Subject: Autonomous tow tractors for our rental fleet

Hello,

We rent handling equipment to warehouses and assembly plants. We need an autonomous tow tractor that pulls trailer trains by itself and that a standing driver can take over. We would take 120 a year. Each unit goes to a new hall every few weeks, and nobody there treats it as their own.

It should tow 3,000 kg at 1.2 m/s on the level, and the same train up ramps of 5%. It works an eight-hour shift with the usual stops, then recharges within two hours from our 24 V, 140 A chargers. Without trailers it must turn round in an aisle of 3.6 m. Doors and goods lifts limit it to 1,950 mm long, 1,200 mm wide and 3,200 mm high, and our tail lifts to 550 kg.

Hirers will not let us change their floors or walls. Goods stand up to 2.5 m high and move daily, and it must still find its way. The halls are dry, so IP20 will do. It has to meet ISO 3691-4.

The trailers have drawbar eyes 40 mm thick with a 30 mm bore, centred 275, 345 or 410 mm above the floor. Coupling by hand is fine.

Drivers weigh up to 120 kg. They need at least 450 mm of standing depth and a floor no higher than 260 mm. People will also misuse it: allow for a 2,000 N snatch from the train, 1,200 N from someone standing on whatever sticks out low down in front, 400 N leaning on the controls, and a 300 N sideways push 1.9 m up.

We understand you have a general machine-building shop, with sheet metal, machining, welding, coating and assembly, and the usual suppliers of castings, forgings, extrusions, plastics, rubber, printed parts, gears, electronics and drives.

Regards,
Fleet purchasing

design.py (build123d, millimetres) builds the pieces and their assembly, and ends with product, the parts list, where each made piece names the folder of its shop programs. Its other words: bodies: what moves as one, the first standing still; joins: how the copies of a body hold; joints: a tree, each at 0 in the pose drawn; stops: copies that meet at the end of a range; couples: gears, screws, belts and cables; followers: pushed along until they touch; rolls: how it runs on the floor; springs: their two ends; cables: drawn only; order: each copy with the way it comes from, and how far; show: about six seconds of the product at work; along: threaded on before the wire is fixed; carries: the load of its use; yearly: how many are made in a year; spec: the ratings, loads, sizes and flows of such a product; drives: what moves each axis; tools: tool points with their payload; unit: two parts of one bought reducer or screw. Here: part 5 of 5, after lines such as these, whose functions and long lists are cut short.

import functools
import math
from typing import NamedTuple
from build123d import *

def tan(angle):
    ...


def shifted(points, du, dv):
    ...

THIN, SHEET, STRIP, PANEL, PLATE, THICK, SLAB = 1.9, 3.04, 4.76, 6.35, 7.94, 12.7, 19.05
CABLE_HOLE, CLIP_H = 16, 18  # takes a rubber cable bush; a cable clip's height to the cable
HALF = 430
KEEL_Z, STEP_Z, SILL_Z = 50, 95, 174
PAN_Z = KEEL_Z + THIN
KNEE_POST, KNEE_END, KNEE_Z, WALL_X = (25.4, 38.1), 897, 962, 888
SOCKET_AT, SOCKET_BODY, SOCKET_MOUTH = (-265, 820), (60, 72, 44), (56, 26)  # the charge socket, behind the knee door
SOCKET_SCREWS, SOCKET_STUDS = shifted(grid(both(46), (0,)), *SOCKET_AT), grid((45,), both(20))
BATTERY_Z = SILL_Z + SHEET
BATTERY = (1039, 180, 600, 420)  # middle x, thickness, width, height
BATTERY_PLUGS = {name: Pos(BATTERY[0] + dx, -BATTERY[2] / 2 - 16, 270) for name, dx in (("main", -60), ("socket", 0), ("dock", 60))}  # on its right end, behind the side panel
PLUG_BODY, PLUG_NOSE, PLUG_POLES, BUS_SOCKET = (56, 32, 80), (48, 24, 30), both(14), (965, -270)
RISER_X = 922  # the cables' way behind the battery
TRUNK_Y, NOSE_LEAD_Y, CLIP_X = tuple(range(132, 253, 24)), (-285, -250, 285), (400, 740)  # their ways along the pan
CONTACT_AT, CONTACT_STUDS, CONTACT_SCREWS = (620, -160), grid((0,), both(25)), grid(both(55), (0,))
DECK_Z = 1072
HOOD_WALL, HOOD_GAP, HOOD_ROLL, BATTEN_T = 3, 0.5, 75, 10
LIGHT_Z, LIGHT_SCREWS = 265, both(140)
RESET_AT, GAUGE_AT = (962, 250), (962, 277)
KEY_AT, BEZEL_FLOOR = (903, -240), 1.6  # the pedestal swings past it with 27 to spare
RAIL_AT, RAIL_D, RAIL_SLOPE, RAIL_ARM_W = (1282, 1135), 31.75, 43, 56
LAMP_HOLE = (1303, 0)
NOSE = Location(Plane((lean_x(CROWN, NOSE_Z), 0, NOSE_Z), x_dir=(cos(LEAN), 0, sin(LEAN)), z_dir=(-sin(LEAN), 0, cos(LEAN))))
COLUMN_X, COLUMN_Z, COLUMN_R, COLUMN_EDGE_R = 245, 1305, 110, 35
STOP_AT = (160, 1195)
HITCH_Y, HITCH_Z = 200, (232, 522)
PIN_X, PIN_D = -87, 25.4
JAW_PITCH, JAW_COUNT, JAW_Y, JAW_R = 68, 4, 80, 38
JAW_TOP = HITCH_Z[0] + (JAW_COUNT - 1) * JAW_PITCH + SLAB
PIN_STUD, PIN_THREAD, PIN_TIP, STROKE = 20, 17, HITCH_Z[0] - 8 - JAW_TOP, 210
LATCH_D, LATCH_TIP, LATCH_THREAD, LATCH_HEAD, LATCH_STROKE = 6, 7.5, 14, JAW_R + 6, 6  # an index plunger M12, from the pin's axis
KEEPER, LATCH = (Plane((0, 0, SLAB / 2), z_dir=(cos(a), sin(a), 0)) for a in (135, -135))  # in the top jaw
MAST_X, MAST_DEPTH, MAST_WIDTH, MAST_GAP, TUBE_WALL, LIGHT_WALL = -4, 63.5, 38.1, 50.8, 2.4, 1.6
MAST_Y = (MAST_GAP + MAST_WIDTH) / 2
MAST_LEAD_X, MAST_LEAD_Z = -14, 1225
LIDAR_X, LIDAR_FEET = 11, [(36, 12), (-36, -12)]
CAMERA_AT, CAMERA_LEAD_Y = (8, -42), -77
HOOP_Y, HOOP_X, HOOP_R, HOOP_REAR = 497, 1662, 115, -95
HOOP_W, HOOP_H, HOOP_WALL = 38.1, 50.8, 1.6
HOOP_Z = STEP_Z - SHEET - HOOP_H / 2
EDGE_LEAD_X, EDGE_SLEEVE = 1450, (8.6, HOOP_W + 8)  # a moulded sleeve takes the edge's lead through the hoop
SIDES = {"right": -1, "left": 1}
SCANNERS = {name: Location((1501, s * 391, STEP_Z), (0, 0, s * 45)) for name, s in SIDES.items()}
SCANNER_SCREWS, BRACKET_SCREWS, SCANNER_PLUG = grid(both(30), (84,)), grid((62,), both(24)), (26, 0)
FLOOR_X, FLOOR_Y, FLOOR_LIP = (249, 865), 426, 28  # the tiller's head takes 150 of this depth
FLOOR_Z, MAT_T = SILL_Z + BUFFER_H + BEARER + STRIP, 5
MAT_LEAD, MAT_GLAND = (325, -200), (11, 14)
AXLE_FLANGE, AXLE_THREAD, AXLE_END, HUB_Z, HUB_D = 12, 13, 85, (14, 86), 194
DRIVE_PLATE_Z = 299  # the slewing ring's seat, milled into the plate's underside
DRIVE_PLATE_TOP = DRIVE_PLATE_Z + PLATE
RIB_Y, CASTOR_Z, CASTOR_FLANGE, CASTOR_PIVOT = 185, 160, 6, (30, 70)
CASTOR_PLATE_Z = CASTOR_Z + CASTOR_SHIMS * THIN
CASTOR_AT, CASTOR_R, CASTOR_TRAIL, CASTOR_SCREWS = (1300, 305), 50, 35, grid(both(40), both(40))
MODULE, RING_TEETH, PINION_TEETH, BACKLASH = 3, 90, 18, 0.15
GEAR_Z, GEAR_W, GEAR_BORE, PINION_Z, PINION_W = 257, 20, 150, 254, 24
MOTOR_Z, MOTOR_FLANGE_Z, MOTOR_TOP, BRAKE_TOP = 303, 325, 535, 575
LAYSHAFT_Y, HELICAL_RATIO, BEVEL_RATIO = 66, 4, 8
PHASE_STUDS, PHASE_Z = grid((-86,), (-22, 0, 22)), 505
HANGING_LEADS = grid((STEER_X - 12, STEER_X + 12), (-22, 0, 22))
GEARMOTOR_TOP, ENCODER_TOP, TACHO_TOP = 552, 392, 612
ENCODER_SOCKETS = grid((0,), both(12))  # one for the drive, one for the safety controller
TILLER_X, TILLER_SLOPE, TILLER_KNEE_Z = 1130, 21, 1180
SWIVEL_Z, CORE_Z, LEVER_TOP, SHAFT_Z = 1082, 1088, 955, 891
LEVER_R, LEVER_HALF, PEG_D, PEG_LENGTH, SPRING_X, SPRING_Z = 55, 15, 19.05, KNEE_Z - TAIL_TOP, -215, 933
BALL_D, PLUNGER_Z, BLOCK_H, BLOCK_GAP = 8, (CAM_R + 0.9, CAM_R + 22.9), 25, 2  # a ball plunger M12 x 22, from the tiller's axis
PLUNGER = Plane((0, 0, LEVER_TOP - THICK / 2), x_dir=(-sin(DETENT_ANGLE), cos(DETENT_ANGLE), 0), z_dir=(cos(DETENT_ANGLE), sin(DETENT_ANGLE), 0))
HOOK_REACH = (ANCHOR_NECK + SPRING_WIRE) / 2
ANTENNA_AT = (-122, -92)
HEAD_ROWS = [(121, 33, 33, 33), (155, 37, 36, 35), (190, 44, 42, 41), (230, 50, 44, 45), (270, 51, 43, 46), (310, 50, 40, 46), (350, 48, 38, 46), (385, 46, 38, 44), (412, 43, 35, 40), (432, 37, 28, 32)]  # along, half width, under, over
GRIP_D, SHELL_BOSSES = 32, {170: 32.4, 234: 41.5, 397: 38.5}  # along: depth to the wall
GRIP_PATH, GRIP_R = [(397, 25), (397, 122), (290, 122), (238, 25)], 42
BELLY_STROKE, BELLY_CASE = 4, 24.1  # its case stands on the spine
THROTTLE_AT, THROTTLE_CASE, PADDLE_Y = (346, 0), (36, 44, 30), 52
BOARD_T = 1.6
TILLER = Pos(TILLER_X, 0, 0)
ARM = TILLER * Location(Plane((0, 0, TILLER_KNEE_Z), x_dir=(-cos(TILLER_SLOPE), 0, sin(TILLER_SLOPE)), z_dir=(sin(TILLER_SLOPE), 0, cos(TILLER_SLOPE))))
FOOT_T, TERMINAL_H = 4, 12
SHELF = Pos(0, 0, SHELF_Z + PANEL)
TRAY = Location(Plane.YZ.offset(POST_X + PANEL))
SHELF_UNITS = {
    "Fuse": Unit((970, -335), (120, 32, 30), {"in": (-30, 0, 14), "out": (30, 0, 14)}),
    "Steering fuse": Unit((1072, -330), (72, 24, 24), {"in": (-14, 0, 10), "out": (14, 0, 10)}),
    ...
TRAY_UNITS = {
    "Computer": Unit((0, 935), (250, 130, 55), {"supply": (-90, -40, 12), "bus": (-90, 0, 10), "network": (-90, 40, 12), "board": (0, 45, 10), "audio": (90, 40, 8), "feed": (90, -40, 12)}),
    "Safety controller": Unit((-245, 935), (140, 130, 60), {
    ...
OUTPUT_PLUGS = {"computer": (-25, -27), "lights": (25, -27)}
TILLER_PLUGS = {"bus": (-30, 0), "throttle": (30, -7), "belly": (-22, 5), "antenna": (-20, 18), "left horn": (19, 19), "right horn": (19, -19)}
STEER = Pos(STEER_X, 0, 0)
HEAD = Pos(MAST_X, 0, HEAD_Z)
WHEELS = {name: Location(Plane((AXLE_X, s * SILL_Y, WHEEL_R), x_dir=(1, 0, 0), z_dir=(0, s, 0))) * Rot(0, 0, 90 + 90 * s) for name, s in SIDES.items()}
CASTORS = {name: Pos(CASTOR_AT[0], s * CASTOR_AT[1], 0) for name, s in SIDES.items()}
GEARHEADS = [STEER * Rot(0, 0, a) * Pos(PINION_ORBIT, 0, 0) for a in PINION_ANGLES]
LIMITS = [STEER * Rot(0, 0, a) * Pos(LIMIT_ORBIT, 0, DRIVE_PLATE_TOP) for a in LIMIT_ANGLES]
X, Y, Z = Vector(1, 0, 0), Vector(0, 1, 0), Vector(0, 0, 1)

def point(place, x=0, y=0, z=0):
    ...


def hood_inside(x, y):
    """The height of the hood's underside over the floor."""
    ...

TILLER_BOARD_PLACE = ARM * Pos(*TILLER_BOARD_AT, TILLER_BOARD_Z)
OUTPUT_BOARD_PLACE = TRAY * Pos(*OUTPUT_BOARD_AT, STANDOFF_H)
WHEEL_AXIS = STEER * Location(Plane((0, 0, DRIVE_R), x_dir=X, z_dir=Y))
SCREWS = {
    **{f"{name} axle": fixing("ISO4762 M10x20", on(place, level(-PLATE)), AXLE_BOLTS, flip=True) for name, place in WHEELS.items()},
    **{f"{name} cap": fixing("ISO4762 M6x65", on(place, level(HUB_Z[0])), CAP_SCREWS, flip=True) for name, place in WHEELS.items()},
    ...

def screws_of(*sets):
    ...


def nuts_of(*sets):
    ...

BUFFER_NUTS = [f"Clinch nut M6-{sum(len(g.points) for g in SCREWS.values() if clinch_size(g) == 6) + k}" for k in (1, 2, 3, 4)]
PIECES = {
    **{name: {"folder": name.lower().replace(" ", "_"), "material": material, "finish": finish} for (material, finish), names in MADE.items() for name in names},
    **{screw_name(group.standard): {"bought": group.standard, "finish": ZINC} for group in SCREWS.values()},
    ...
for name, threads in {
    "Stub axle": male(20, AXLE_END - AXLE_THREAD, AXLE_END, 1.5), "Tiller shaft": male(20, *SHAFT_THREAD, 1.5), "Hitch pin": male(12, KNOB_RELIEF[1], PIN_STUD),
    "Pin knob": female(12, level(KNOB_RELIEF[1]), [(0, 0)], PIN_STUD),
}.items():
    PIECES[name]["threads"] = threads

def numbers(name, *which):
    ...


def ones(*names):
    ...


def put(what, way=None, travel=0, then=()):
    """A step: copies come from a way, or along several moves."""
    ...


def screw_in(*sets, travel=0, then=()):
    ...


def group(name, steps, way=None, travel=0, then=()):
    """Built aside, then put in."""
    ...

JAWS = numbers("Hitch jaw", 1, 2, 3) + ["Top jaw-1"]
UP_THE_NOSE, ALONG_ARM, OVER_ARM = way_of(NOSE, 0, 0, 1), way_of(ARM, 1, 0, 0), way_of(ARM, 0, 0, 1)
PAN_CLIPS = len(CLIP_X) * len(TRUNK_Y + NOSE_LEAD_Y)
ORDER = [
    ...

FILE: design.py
    # Mast
    *group("mast", [
        put("Mast foot-1"), put("Mast upright-1", Z, 30), put("Mast brace-1", Y, 120), put("Mast strut-1", Y, 120), put(numbers("Mast tie", 1, 2, 3), Y, 120), put("Mast upright-2", Y, 120),
        put("Head plate-1", Z, 30), put("Head gusset-1", Y, 60),
        *group("camera", [put("Camera pod-1"), put("Camera-1", -Y, 30), put("Panel nut-4", Y, 60)], -Y, 70), *screw_in("pod"),
        put(numbers("Split bush", 1, 2), -Z, 20), put(numbers("Split bush", 3, 4, 5), Z, 20), put("Lidar-1", Z, 30), *screw_in("lidar"),
        *group("head", [put("Head cover-1"), put(numbers("Head ledge", 1, 2), -Z, 30), put(numbers("Head cheek", 1, 2), -Z, 130),
                        put("Lidar pane-1", -X, 60, [-Z * 130]), put("Lidar pane-2", X, 60, [-Z * 130])], Z, 130), *screw_in("head")], Z, 100),
    *screw_in("mast"),
]

WELDS = {  # MIG, stitched on the thin sheets; TIG on the head and the panels' tongues, and a stud gun for the door's studs
    "Pan-1": ["Side frame-1", "Side frame-2", "Bulkhead-1", "Right sill-1", "Left sill-1", "Fender-1", "Fender-2"],
    **{f"Side frame-{k}": [f"{name.capitalize()} sill-1", f"{name.capitalize()} rail arm-1", f"Fender-{k}", f"Castor plate-{k}", f"Knee post-{k}",
                           *ones("Bulkhead", "Drive plate", "Lower nose", "Deck plate", "Deck beam", "Column shell")] for k, name in enumerate(SIDES, 1)},
    **{f"Wheel plate-{k}": [f"Fender-{k}", "Rear plate-1", "Tow beam-1"] for k in (1, 2)},
    **{f"Outrigger-{k + 1}": [f"Side frame-{k // 3 + 1}", ones("Right sill", "Left sill")[k // 3]] for k in range(6)},
    **{f"Bumper lug-{k + 1}": ["Bumper hoop-1", ones("Right step", "Left step")[k // 3]] for k in range(6)},
    **{f"Drive rib-{k}": [f"Castor plate-{k}", "Drive plate-1", "Bulkhead-1"] for k in (1, 2)},
    **{f"Column post-{k}": ones("Tow beam", "Rear plate", "Mast seat", "Column shell") for k in (1, 2)},
    **{f"Panel post-{k}": [f"Knee post-{k}", "Battery floor-1", "Deck plate-1"] for k in (1, 2)},
    **{f"Knee post-{k}": ones("Knee wall", "Deck plate", f"{name.capitalize()} sill") for k, name in enumerate(SIDES, 1)},
    **{f"Side panel-{k}": numbers("Panel tongue", 2 * k - 1, 2 * k) for k in (1, 2)},
    "Knee door-1": numbers("Door stud", 1, 2),
    "Rear plate-1": numbers("Weld nut", 1, 2, 3, 4) + ["Tow beam-1"],
    "Battery floor-1": ones("Right sill", "Left sill"),
    "Bulkhead-1": ones("Drive plate", "Battery floor", "Right sill", "Left sill"),
    "Knee wall-1": ones("Shelf ledge", "Deck plate", "Right sill", "Left sill"),
    "Deck plate-1": numbers("Peg", 1, 2) + ones("Detent block", "Deck beam", "Tiller seat", "Lead hanger", "Long anchor"),
    "Deck beam-1": ["Tiller seat-1"],
    "Column shell-1": ["Fender-1", "Fender-2", "Column front-1"],
    "Column front-1": ones("Right sill", "Left sill"),
    "Bumper hoop-1": ones("Right step", "Left step"),
    **{f"Step rib-{k}": ["Bumper hoop-1", f"{name.capitalize()} step-1"] for k, name in enumerate(SIDES, 1)},
    "Hitch plate-1": JAWS + numbers("Hitch rib", 1, 2),
    "Mast box-1": ["Box floor-1"],
    "Mast strut-1": ones("Mast foot", "Mast brace"),
    "Mast brace-1": ["Mast foot-1"],
    **{f"Mast upright-{k}": ones("Mast foot", "Mast brace", "Head plate") + numbers("Mast tie", 1, 2, 3) for k in (1, 2)},
    "Head cover-1": numbers("Head cheek", 1, 2) + numbers("Head ledge", 1, 2),
    "Head gusset-1": ["Head plate-1", "Mast upright-2"],
    "Tiller shaft-1": ones("Swivel plate", "Tiller core"),
}

# Screws and nuts on the wheels, drive unit, rail, tiller and hitch go in with thread locker, which is not listed as a join
JOINS = [
    *[[a, b, "weld"] for a, others in WELDS.items() for b in others],
    *[[nut, s.host, "press"] for name, s in SCREWS.items() if s.host for nut in nuts_of(name)],
    *[[nut, host, "press"] for nut, host in zip(BUFFER_NUTS, ones("Right sill", "Left sill") * 2)],
    *[[f"Insert-{k + 1}", ones("Right deck cap", "Left deck cap", "Pedestal", *["Upper tiller shell"] * 3)[k // 2], "press"] for k in range(12)],  # set hot
    *[[f"Insert-{12 + k}", f"Rear hood rib-{k}", "press"] for k in (1, 2)],
    *[[magnet, other, join] for magnet in numbers("Door magnet", 1, 2, 3, 4) for other, join in (("Knee door-1", "glue"), ("Knee wall-1", "magnet"))],
    *[[f"Rear tyre-{k}", f"Wheel hub-{k}", "glue"] for k in (1, 2)],
    *[[f"Wheel bearing outer-{k}", f"Wheel hub-{(k + 1) // 2}", "press"] for k in (1, 2, 3, 4)],
    *[[f"Tiller bearing outer-{k}", "Tiller housing-1", "press"] for k in (1, 2)],
    *[[f"Bumper cap-{k}", "Bumper hoop-1", "glue"] for k in (1, 2)],
    ["Traction rotor-1", "Encoder magnet-1", "glue"],
    *[[pin, other, "press"] for pin in numbers("Cross pin", 1, 2) for other in ones("Tiller core", "Tiller spine")],
    *[[f"Cable bush-{k}", host, "press"] for k, host in enumerate(ones("Deck plate", "Deck panel", *["Lead hanger"] * 6), 1)],
    *[[f"Split bush-{k}", host, "press"] for k, host in enumerate(ones(*["Mast foot"] * 2, *["Head plate"] * 3), 1)],
    *[[f"Cable clip-{k}", host, "glue"] for k, host in enumerate(["Pan-1"] * PAN_CLIPS + numbers("Castor plate", 1, 1, 2), 1)],
    *[[f"Battery plug-{k}", "Battery-1", "press"] for k in (1, 2, 3)],  # its sprung contacts grip
    ["Tiller lever-1", "Short anchor-1", "press"],
    *[["Hood-1", other, "glue"] for other in ["Hood batten-1", *numbers("Rear hood rib", 1, 2), *numbers("Front hood rib", 1, 2)]],
    *[["Head cover-1", pane, "glue"] for pane in numbers("Lidar pane", 1, 2)],
    ["Knee wall-1", "Grip cup-1", "glue"],
    ["Swivel plate-1", "Tiller boot-1", "glue"],
    ["Floor plate-1", "Mat-1", "glue"],
    ["Bumper hoop-1", "Safety edge-1", "glue"],
]

BODIES = {
    "frame": ["Pan-1"],
    "steered unit": ones("Gearbox case", "Ring gear", "Slewing inner ring", "Traction stator", "Brake", "Motor encoder", "Limit flag") + screws_of("drive unit", "flag", "brake", "motor encoder"),
    "drive wheel": ones("Gearbox output", "Drive wheel") + screws_of("drive wheel"),
    "layshaft": ["Gearbox layshaft-1"],
    "rotor": ones("Traction rotor", "Gearbox input", "Brake disc", "Encoder magnet"),
    "motor pinion": ones("Gearmotor shaft", "Pinion", "Key", "End washer") + screws_of("pinion 1"),
    "encoder pinion": ["Encoder shaft-1", "Pinion-2", "Key-2", "End washer-2"] + screws_of("pinion 2"),
    **{f"{name} wheel": [f"{piece}-{k}" for piece in ("Wheel hub", "Rear tyre", "Hub cap", "Outer spacer")] + numbers("Wheel bearing outer", 2 * k - 1, 2 * k) + screws_of(f"{name} cap") for k, name in enumerate(SIDES, 1)},
    **{f"{name} castor {part}": [f"Castor {part}-{k}"] for k, name in enumerate(SIDES, 1) for part in ("fork", "arm", "wheel")},
    "tiller": ones("Tiller shaft", "Tiller spacer", "Bearing spacer", "Tiller lever", "Angle sensor hub", "Tiller core", "Swivel plate", "Pedestal", "Tiller boot", "Antenna", "Antenna nut", "Upper tiller shell", "Lower tiller shell", "Tiller spine",
                   "Damper hub", "Set screw", "Throttle", "Belly switch", "Tiller board") + numbers("Cross pin", 1, 2) + numbers("Horn button", 1, 2) + numbers("Tiller bearing inner", 1, 2) + ["Thin nut-3", "Short anchor-1"]
    + numbers("Insert", *range(5, 13)) + numbers("Pillar", 5, 6) + screws_of("pedestal", "tiller shells", "tiller board"),
    "paddles": ["Throttle shaft-1", *numbers("Throttle paddle", 1, 2), *screws_of("paddles")],
    "pin": ones("Hitch pin", "Pin knob"),
    "latch": ["Latch pin-1"],
    "belly pad": ["Belly button-1"],
    "ball": ["Plunger ball-1"],
}


def hinge(name, parent, child, at, axis, **more):
    return {"name": name, "type": "hinge", "on": parent, "moves": child, "at": list(at), "axis": list(axis), **more}


def slide(name, parent, child, at, axis, stroke, **more):
    return {**hinge(name, parent, child, at, axis, range=[0, stroke], **more), "type": "slide"}


JOINTS = [
    hinge("steering", "frame", "steered unit", point(STEER, z=DRIVE_PLATE_Z), Z, range=[-90, 90]),
    hinge("traction", "steered unit", "drive wheel", WHEEL_AXIS.position, Y),
    hinge("layshaft", "steered unit", "layshaft", point(STEER, 0, LAYSHAFT_Y, GEAR_Z), Z),
    hinge("traction rotor", "steered unit", "rotor", point(STEER, z=MOTOR_Z), Z),
    hinge("motor pinion", "frame", "motor pinion", point(GEARHEADS[0], z=DRIVE_PLATE_Z), Z),
    hinge("encoder pinion", "frame", "encoder pinion", point(GEARHEADS[1], z=DRIVE_PLATE_Z), Z),
    *[hinge(f"{name} wheel", "frame", f"{name} wheel", point(place, z=sum(HUB_Z) / 2), Y) for name, place in WHEELS.items()],
    *[hinge(f"{name} swivel", "frame", f"{name} castor fork", point(place, z=CASTOR_Z - 20), Z) for name, place in CASTORS.items()],
    *[hinge(f"{name} spring", f"{name} castor fork", f"{name} castor arm", point(CASTORS[name], CASTOR_PIVOT[0], 0, CASTOR_PIVOT[1]), Y, range=[0, 10], holds_by=[f"Castor fork-{k}", f"Castor arm-{k}"])
      for k, name in enumerate(SIDES, 1)],  # the castor's own spring holds the arm on its stop
    *[hinge(f"{name} castor", f"{name} castor arm", f"{name} castor wheel", point(place, -CASTOR_TRAIL, 0, CASTOR_R), Y) for name, place in CASTORS.items()],
    hinge("tiller", "frame", "tiller", point(TILLER, z=DECK_Z), Z, range=[-90, 90], holds_by="hand"),
    hinge("throttle", "tiller", "paddles", point(ARM, THROTTLE_AT[0], 0, THROTTLE_AT[1]), Y, range=[-30, 30], holds_by=["Throttle-1", "Throttle shaft-1"]),  # its own spring holds it in the middle
    slide("belly", "tiller", "belly pad", point(ARM, HEAD_ROWS[-1][0]), -ALONG_ARM, BELLY_STROKE, holds_by=ones("Belly switch", "Belly button")),  # its own spring holds it out
    slide("latch", "frame", "latch", Vector(PIN_X, 0, JAW_TOP - SLAB / 2) + LATCH.z_dir * JAW_R, LATCH.z_dir, LATCH_STROKE, holds_by=ones("Latch", "Latch pin")),  # its own spring holds it in
    slide("hitch", "frame", "pin", (PIN_X, 0, JAW_TOP), Z, STROKE, after={"latch": LATCH_STROKE}, holds_by=ones("Latch pin", "Hitch pin")),
    slide("detent", "frame", "ball", point(TILLER * Location(PLUNGER), z=PLUNGER_Z[0]), PLUNGER.z_dir, 2.5),
]


def cable(diameter, finish, *legs, radius=0):
    """A cable round the corners of its way. A leg is a point on the frame, or (body, point)."""
    bodies, spots = zip(*((leg[0], Vector(leg[1])) if isinstance(leg, tuple) and isinstance(leg[0], str) else ("frame", Vector(leg)) for leg in legs))
    runs = [b - a for a, b in zip(spots, spots[1:])]
    through = [(bodies[0], spots[0], runs[0])]
    for body, corner, before, after in zip(bodies[1:], spots[1:], runs, runs[1:]):
        reach = min((radius or 3.6 * diameter) * tan(before.get_angle(after) / 2), before.length / (2 if before is not runs[0] else 1.05), after.length / (2 if after is not runs[-1] else 1.05))
        through += [(body, corner - before.normalized() * reach, before), (body, corner + after.normalized() * reach, after)]
    through.append((bodies[-1], spots[-1], runs[-1]))
    through = [b for a, b in zip([None, *through], through) if a is None or (b[1] - a[1]).length > 1]
    return {"d": diameter, "finish": finish, "through": [[body, [round(v, 2) for v in spot], [round(v, 3) for v in run.normalized()]] for body, spot, run in through]}


def terminal(unit_name, name):
    place, unit = (SHELF, SHELF_UNITS[unit_name]) if unit_name in SHELF_UNITS else (TRAY, TRAY_UNITS[unit_name])
    return point(place * Pos(*unit.at), *unit.terminals[name][:2], unit.size[2] + TERMINAL_H)


def poles(name):
    """Where plus and minus leave a battery plug."""
    return [point(Pos(0, 0, BATTERY_Z) * BATTERY_PLUGS[name], x, 0, PLUG_BODY[2]) for x in PLUG_POLES]


def at_z(spot, z):
    return Vector(spot.X, spot.Y, z)


def at_x(spot, x):
    return Vector(x, spot.Y, spot.Z)


def over(diameter, finish, start, z, stop):
    """From one upright terminal to another."""
    return cable(diameter, finish, start, at_z(start, z), at_z(stop, z), stop)


def across(diameter, start, x, stop):
    """From one terminal on the tray to another."""
    return cable(diameter, SIGNAL, start, at_x(start, x), at_x(stop, x), stop)


def round_the_shelf(finish, start, z, stop):
    """From a battery plug, with the slack to pull it."""
    return cable(11, finish, start, at_z(start, 620), (start.X, -408, 620), (start.X, -408, z), at_z(stop, z), stop)


def trunk(diameter, start, z, y, x, stop, lead_in=()):
    """From the front bay, down behind the battery, along the pan and up the column."""
    return cable(diameter, SIGNAL, *lead_in, start, at_z(start, z), (RISER_X, y, z), (RISER_X, y, PAN_Z + CLIP_H), (x, y, PAN_Z + CLIP_H), (x, y, 700), (x, stop.Y, 790), at_x(stop, x), stop)


def from_the_nose(diameter, start, y, x, stop):
    """Over a castor, through the bulkhead, along the pan and up the column."""
    high, low = CASTOR_PLATE_Z + PLATE + CLIP_H, PAN_Z + CLIP_H
    return cable(diameter, SIGNAL, *start, (1425, y, start[-1].Z), (1425, y, high), (1185, y, high), (1185, y, low), (x, y, low), (x, y, 300), (x, stop.Y, 600), at_x(stop, x), stop)


def up_the_mast(diameter, y, *rest):
    """From a coupler, round a loop in the box and up an upright."""
    return cable(diameter, SIGNAL, (4, y, MAST_LEAD_Z), (-45, y, MAST_LEAD_Z), (-45, y, MAST_LEAD_Z + 34), (MAST_X + MAST_LEAD_X, y, COLUMN_Z - 16), *rest)


def phase(k, name):
    start, stud = terminal("Inverter", name), point(STEER, *PHASE_STUDS[k], PHASE_Z)
    hang = Vector(*HANGING_LEADS[k], 880)  # the leads hang down the steering axis, and twist there
    return cable(10, "orange rubber", start, at_z(start, hang.Z), hang, at_z(hang, 780), ("steered unit", at_z(stud, 640)), ("steered unit", stud))


def down_the_axis(diameter, start, z, k, stop):
    """From the shelf, through one of the hanger's bushes, to the top of the steered unit."""
    hang = Vector(*HANGING_LEADS[k], z)
    return cable(diameter, SIGNAL, start, at_z(start, z), hang, at_z(hang, 780), ("steered unit", at_z(stop, 680)), ("steered unit", stop))


def plug(place, spots, name, height=9):
    return point(place, *spots[name], BOARD_T + height)


def on_tiller(*spots):
    return [("tiller", spot) for spot in spots]


RED, POWER, SIGNAL = "red rubber", "black rubber", "grey rubber"
BATTERY_BUS = Vector(*BUS_SOCKET, BATTERY_Z + BATTERY[3] + TERMINAL_H)
CHARGE_STUDS = [Vector(WALL_X + THIN + x, SOCKET_AT[0] + y, SOCKET_AT[1] + SOCKET_BODY[2] / 2 + TERMINAL_H) for x, y in SOCKET_STUDS]
SPEED_SOCKETS = [point(STEER, *p, TACHO_TOP) for p in ENCODER_SOCKETS]
ANGLE_SOCKETS = [point(GEARHEADS[1], *p, ENCODER_TOP) for p in ENCODER_SOCKETS]
# Rails and their loads:
#   Battery, 24 V 210 Ah, with its own fuse -> main plug, which isolates the tractor -> fuse 250 A -> contactor 400 A -> inverter (300 A peak, 35 mm2),
#     and through a fuse of 50 A the steering drive (60 A peak, 6 mm2).
#   Charging, 140 A, 35 mm2: dock contacts and charge socket -> a plug each on the battery, dead until a charger answers.
#   Battery bus cable, 24 V 15 A and CAN -> junction box -> key switch -> converter, isolated 24 V 8 A -> computer -> safety controller, radio, output board.
#   Inverter: traction motor by three leads of 25 mm2; its thermistor and one channel of its encoder by the motor cable.
#   Steering drive: servo motor and its encoder, one channel of the absolute encoder, two limit sensors.
#   Safety controller: two stop buttons, safety edge, safety mat, two scanners, slope sensor, and both encoders, by which it watches the speed and picks the scanners' fields;
#     through the trunk the key's mode, the reset button and the belly switch's two break contacts. It allows 0.3 m/s astern, for docking and coupling only, and 0.6 m/s downhill.
#   Stop relay, held by the safety controller's two outputs: brake (24 V 1.1 A), contactor coil and mirror contact, and safe torque off of both drives, each by its own lead.
#     A stop is of category 1: the inverter slows the train within the tyre's grip while the steering holds. At rest, if the speed leaves that ramp, or after 2.5 s,
#     the relay opens all four, so that the brake falls in and the drives are dead even with a welded contactor.
#   Radio and switch: lidar and camera, with power over Ethernet, through the couplers under the mast. Computer: speaker, which is also the horn.
#   Output board: spot light and status light (24 V 0.6 A), through the junction box.
#   Junction box: tiller board (throttle, horn buttons, belly switch, call receiver's antenna), tiller angle sensor, reset button and battery gauge.
CABLES = [
    round_the_shelf(RED, poles("main")[0], 815, terminal("Fuse", "in")),
    round_the_shelf(POWER, poles("main")[1], 865, terminal("Inverter", "minus")),
    *[round_the_shelf(finish, pole, z, stud) for finish, pole, z, stud in zip((RED, POWER), poles("socket"), (900, 915), CHARGE_STUDS)],
    over(11, RED, terminal("Fuse", "out"), 832, terminal("Contactor", "in")),
    over(11, RED, terminal("Contactor", "out"), 832, terminal("Inverter", "plus")),
    *[cable(11, finish, Vector(x, y, KEEL_Z + 16), (x, y, 115), (RISER_X, y, 115), (RISER_X, y, 645), at_z(pole, 645), pole)
      for finish, (x, y), pole in zip((RED, POWER), shifted(CONTACT_STUDS, *CONTACT_AT), poles("dock"))],
    *[phase(k, name) for k, name in enumerate("UVW")],
    down_the_axis(7, terminal("Inverter", "motor"), 896, 3, SPEED_SOCKETS[0]),
    down_the_axis(4, terminal("Stop relay", "brake"), 852, 5, point(STEER, 0, 52, BRAKE_TOP)),
    cable(3, SIGNAL, *[("steered unit", point(STEER, *p)) for p in ((0, -26, 592), (0, -69, 592), (0, -69, MOTOR_TOP))]),
    over(6, RED, terminal("Contactor", "tap"), 815, terminal("Steering fuse", "in")),
    over(6, RED, terminal("Steering fuse", "out"), 842, terminal("Steering drive", "plus")),
    over(6, POWER, terminal("Inverter", "return"), 805, terminal("Steering drive", "minus")),
    over(8, "orange rubber", terminal("Steering drive", "motor"), 790, point(GEARHEADS[0], 0, -15, GEARMOTOR_TOP)),
    over(6, SIGNAL, terminal("Steering drive", "feedback"), 805, point(GEARHEADS[0], 0, 15, GEARMOTOR_TOP)),
    over(6, SIGNAL, terminal("Steering drive", "angle"), 785, ANGLE_SOCKETS[0]),
    *[cable(4, SIGNAL, terminal("Steering drive", name), at_z(terminal("Steering drive", name), 815), point(place, 50, 0, 815 - DRIVE_PLATE_TOP), point(place, 50, 0, 8), point(place, 20, 0, 8)) for name, place in zip(SIDES, LIMITS)],
    over(6, SIGNAL, terminal("Steering drive", "bus"), 790, terminal("Junction box", "steering")),
    over(7, SIGNAL, terminal("Inverter", "bus"), 825, terminal("Junction box", "inverter")),
    over(5, SIGNAL, terminal("Stop relay", "contactor"), 810, terminal("Contactor", "coil")),
    over(4, SIGNAL, terminal("Stop relay", "inverter"), 790, terminal("Inverter", "off")),
    over(4, SIGNAL, terminal("Stop relay", "steering"), 783, terminal("Steering drive", "off")),
    over(7, POWER, terminal("Converter", "in"), 780, terminal("Junction box", "converter")),
    cable(8, SIGNAL, BATTERY_BUS, at_z(BATTERY_BUS, 665), (936, 299, 665), (936, 299, 790), at_z(terminal("Junction box", "battery"), 790), terminal("Junction box", "battery")),
    over(5, SIGNAL, terminal("Junction box", "key"), 875, Vector(*KEY_AT, DECK_Z - 46)),
    *[over(4, SIGNAL, terminal("Junction box", "deck"), 860, Vector(*p, DECK_Z - 28)) for p in (RESET_AT, GAUGE_AT)],
    cable(5, SIGNAL, terminal("Junction box", "sensor"), at_z(terminal("Junction box", "sensor"), 890), point(TILLER, 0, 110, 890), point(TILLER, -10, 70, SHAFT_Z + 9), point(TILLER, -10, 24, SHAFT_Z + 9)),
    cable(5, POWER, terminal("Junction box", "spot"), at_z(terminal("Junction box", "spot"), 925), (1250, 200, 925), (1250, 70, 990), (*LAMP_HOLE, DECK_Z - 50), (*LAMP_HOLE, DECK_Z + 20),
          (RAIL_AT[0] + 40, 0, RAIL_AT[1] - 12), (RAIL_AT[0] + 40, 0, RAIL_AT[1] + 18)),
    cable(5, SIGNAL, terminal("Junction box", "status"), at_z(terminal("Junction box", "status"), 790), (1400, 230, 790), (1440, 160, 370), point(NOSE, -40, 100, LIGHT_Z), point(NOSE, SHEET, 100, LIGHT_Z)),
    cable(6, SIGNAL, terminal("Junction box", "tiller"), at_z(terminal("Junction box", "tiller"), 860), point(TILLER, z=860),
          *on_tiller(point(TILLER, z=TILLER_KNEE_Z - 60), point(TILLER, -20, 0, TILLER_KNEE_Z + 2), point(ARM, 70, 0, 6), point(ARM, 253, 0, 7.5), plug(TILLER_BOARD_PLACE, TILLER_PLUGS, "bus")), radius=25),
    cable(3, SIGNAL, *on_tiller(plug(TILLER_BOARD_PLACE, TILLER_PLUGS, "throttle"), point(ARM, 313, -9, 4), point(ARM, THROTTLE_AT[0] - THROTTLE_CASE[0] / 2, -9, 4))),
    cable(3, SIGNAL, *on_tiller(plug(TILLER_BOARD_PLACE, TILLER_PLUGS, "belly"), point(ARM, 261, 5, 10), point(ARM, 305, 8, 10), point(ARM, 325, 35, 10), point(ARM, 362, 35, 10), point(ARM, 380, 8, 10), point(ARM, HEAD_ROWS[-1][0] - BELLY_CASE, 8, 10))),
    *[cable(3, SIGNAL, *on_tiller(plug(TILLER_BOARD_PLACE, TILLER_PLUGS, f"{name} horn"), *[point(ARM, x, s * y, z) for x, y, z in ((302, 19, 2), (278, 34, 2), (262, 36, -13), (224, 36, -13), (211, 35, -8))]))
      for name, s in (("left", 1), ("right", -1))],
    cable(3, POWER, *on_tiller(point(TILLER, ANTENNA_AT[0] - 12, ANTENNA_AT[1], 1092), point(TILLER, -151, ANTENNA_AT[1], 1092), point(TILLER, -151, -45, 1092), point(TILLER, -241, 0, 1150),
                               point(ARM, 240, 0, -46), point(ARM, 240, 0, -8), point(ARM, 263, 18, -4), plug(TILLER_BOARD_PLACE, TILLER_PLUGS, "antenna", 3))),
    trunk(8, terminal("Converter", "out"), 785, TRUNK_Y[0], 215, terminal("Computer", "feed")),
    trunk(9, terminal("Junction box", "trunk"), 785, TRUNK_Y[1], 228, terminal("Safety controller", "trunk")),
    trunk(6, terminal("Junction box", "lights"), 775, TRUNK_Y[2], 200, plug(OUTPUT_BOARD_PLACE, OUTPUT_PLUGS, "lights")),
    trunk(6, terminal("Stop relay", "control"), 772, TRUNK_Y[3], 207, terminal("Safety controller", "stop")),
    trunk(6, Vector(*HANGING_LEADS[4], 780), 908, TRUNK_Y[4], 221, terminal("Safety controller", "speed"), [("steered unit", SPEED_SOCKETS[1]), ("steered unit", at_z(SPEED_SOCKETS[1], 680))]),
    trunk(6, ANGLE_SOCKETS[1], 838, TRUNK_Y[5], 214, terminal("Safety controller", "angle")),
    *[from_the_nose(7, [point(SCANNERS[name], u, 0, -24) for u in (SCANNER_PLUG[0] - 7.5, -20)], y, x, terminal("Safety controller", f"{name} scanner"))
      for name, y, x in zip(SIDES, NOSE_LEAD_Y[::2], (215, 236))],
    from_the_nose(4, [Vector(EDGE_LEAD_X, EDGE_SLEEVE[1] - HOOP_Y - HOOP_W / 2, HOOP_Z), Vector(EDGE_LEAD_X, -400, HOOP_Z)], NOSE_LEAD_Y[1], 205, terminal("Safety controller", "edge")),
    cable(5, SIGNAL, (*MAT_LEAD, FLOOR_Z - MAT_GLAND[1]), (*MAT_LEAD, 130), (205, -239, 130), at_x(terminal("Safety controller", "mat"), 205), terminal("Safety controller", "mat")),
    *[cable(5, SIGNAL, (STOP_AT[0], s * (HALF - 46), STOP_AT[1]), (STOP_AT[0], s * 350, STOP_AT[1]), (216, s * 340, 1050), at_x(terminal("Safety controller", name), 216), terminal("Safety controller", name)) for name, s in SIDES.items()],
    across(6, terminal("Computer", "supply"), 205, terminal("Safety controller", "supply")),
    across(6, terminal("Computer", "bus"), 205, terminal("Safety controller", "bus")),
    across(7, terminal("Computer", "network"), 205, terminal("Radio", "computer")),
    across(6, terminal("Safety controller", "network"), 205, terminal("Radio", "safety")),
    across(4, terminal("Safety controller", "slope"), 198, terminal("Slope sensor", "out")),
    across(4, terminal("Computer", "audio"), 192, terminal("Speaker", "in")),
    across(6, terminal("Computer", "board"), 200, plug(OUTPUT_BOARD_PLACE, OUTPUT_PLUGS, "computer")),
    *[cable(5, SIGNAL, terminal("Radio", name), at_x(terminal("Radio", name), 200), (200, y, MAST_LEAD_Z), (18, y, MAST_LEAD_Z)) for name, y in (("camera", -MAST_Y), ("lidar", MAST_Y))],
    up_the_mast(5, MAST_Y, point(HEAD, MAST_LEAD_X, MAST_Y, 36), point(HEAD, -85, MAST_Y, 36), point(HEAD, -85, 0, STRIP + 24), point(HEAD, LIDAR_X - 40, 0, STRIP + 24)),
    up_the_mast(5, -MAST_Y, point(HEAD, MAST_LEAD_X, -MAST_Y, 36), point(HEAD, CAMERA_AT[0], CAMERA_LEAD_Y, 36), point(HEAD, CAMERA_AT[0], CAMERA_LEAD_Y, CAMERA_AT[1] + 10)),
]

product = {
    "name": "Autonomous stand-on tow tractor, 3,000 kg",
    "yearly": 120,
    "pieces": PIECES,
    "bodies": BODIES,
    "joins": JOINS,
    "joints": JOINTS,
    "stops": [
        {"joint": "tiller", "at": 90, "between": ["Tiller lever-1", "Peg-1"]},
        {"joint": "tiller", "at": -90, "between": ["Tiller lever-1", "Peg-2"]},
        {"joint": "hitch", "at": 0, "between": ["Pin knob-1", "Top jaw-1"]},
        {"joint": "hitch", "at": STROKE, "between": ["Hitch pin-1", "Keeper-1"]},
    ],
    "followers": [{"joint": "detent", "between": ["Plunger ball-1", "Tiller lever-1"], "toward": -1}],
    "couples": [
        {"follows": "layshaft", "drive": "traction", "ratio": BEVEL_RATIO, "between": ["Gearbox layshaft-1", "Gearbox output-1"], "unit": True},
        {"follows": "traction rotor", "drive": "layshaft", "ratio": -HELICAL_RATIO, "between": ["Gearbox input-1", "Gearbox layshaft-1"], "unit": True},
        {"follows": "motor pinion", "drive": "steering", "ratio": -RING_TEETH / PINION_TEETH, "between": ["Pinion-1", "Ring gear-1"]},
        {"follows": "encoder pinion", "drive": "steering", "ratio": -RING_TEETH / PINION_TEETH, "between": ["Pinion-2", "Ring gear-1"]},
    ],
    "drives": [
        {"joint": "traction", "by": ["Traction stator-1", "Traction rotor-1"], "rated": 160, "peak": 500, "speed": 598, "brake": True},  # 6 Nm x 32 x 0.9; 1.2 m/s
        {"joint": "steering", "by": ["Steering gearmotor-1", "Gearmotor shaft-1"], "rated": 200, "peak": 500, "speed": 90},  # 1.27 Nm x 40 x 5 x 0.85
    ],
    # Without a rider the front carries 2,830 N, of which the castors take 120. A grip of 0.7 then pulls 1,650 N at the lowest jaw; 3,000 kg take 680 N on the level.
    # So it tows 3,000 kg on slopes to 2.5%, and 1,800 kg on 5%. The brake gives 1,950 N against a grip of 2,230: the wheel keeps turning, and the train stops in 1 m.
    # The 3,000 kg roll on the trailers' own wheels, so the payloads are a drawbar's weight and a rider's
    "tools": [{"on": "Hitch jaw-1", "at": [PIN_X, 0, HITCH_Z[0] + SLAB], "payload_kg": 25}, {"on": "Floor plate-1", "at": [sum(FLOOR_X) / 2, 0, FLOOR_Z], "payload_kg": 120}],
    "rolls": {"along": [1, 0, 0], "driven_by": "traction", "wheels": [
        ["traction", "Drive wheel-1"], *[[f"{name} wheel", f"Rear tyre-{k}"] for k, name in enumerate(SIDES, 1)], *[[f"{name} castor", f"Castor wheel-{k}"] for k, name in enumerate(SIDES, 1)]]},
    "springs": [{"copy": "Centring spring-1", "from": ["frame", list(point(TILLER, SPRING_X - HOOK_REACH, 0, SPRING_Z))], "to": ["tiller", list(point(TILLER, HOOK_REACH - LEVER_R, 0, SPRING_Z))]}],
    "cables": CABLES,
    "order": ORDER,
    "carries": [{"on": ["Mat-1"], "newtons": 1200}],
    "show": [
        {"move": {"latch": LATCH_STROKE}, "seconds": 0.3},
        {"move": {"hitch": STROKE}, "seconds": 0.8},
        {"move": {"traction": -120, "throttle": -20}, "seconds": 1},
        {"move": {"hitch": 0, "throttle": 0}, "seconds": 0.8},
        {"move": {"latch": 0}, "seconds": 0.3},
        {"move": {"traction": 360, "throttle": 25}, "seconds": 1.8},
        {"move": {"steering": 60, "tiller": 60, "throttle": 0}, "seconds": 0.8},
        {"move": {"steering": -60, "tiller": -60}, "seconds": 1.2},
        {"move": {"steering": 0, "tiller": 0}, "seconds": 0.7},
    ],
    "spec": {
        "size": [1831, 1060, None], "grams": 463000, "volts": 24, "watts": 630, "run_hours": 8, "ip": 20,
        "loads": [
            {"on": "Hitch pin-1", "newtons": 2000, "way": [-1, 0, 0], "at": [PIN_X, 0, HITCH_Z[0] + (JAW_PITCH + SLAB) / 2]},  # a snatch of the train
            {"on": "Upper tiller shell-1", "newtons": 400, "way": [0, 0, -1], "at": list(point(ARM, 370, 0, 44))},  # a rider leans on the tiller
            {"on": "Upper tiller shell-1", "newtons": 400, "way": [0, 0, -1], "at": list(point(ARM, THROTTLE_AT[0], GRIP_PATH[1][1], GRIP_D / 2))},  # or on one grip
            {"on": "Deck panel-1", "newtons": 300, "way": [0, 0, -1], "at": [985, 270, DECK_Z]},  # or on the deck
            {"on": "Hood-1", "newtons": 300, "way": [0, 0, -1], "at": [1025, 330, round(hood_inside(1025, 330) + HOOD_WALL, 1)]},  # or on the hood beside it
            {"on": "Left step-1", "newtons": 1200, "way": [0, 0, -1], "at": [1580, 360, STEP_Z]},  # or stands on a step
            {"on": "Bumper hoop-1", "newtons": 1200, "way": [0, 0, -1], "at": [HOOP_X, 0, HOOP_Z + HOOP_H / 2]},  # or on the bumper
            {"on": "Mast upright-1", "newtons": 300, "way": [0, 1, 0], "at": [MAST_X, -MAST_Y - MAST_WIDTH / 2, 1900]},  # or pushes the mast
        ],
    },
}
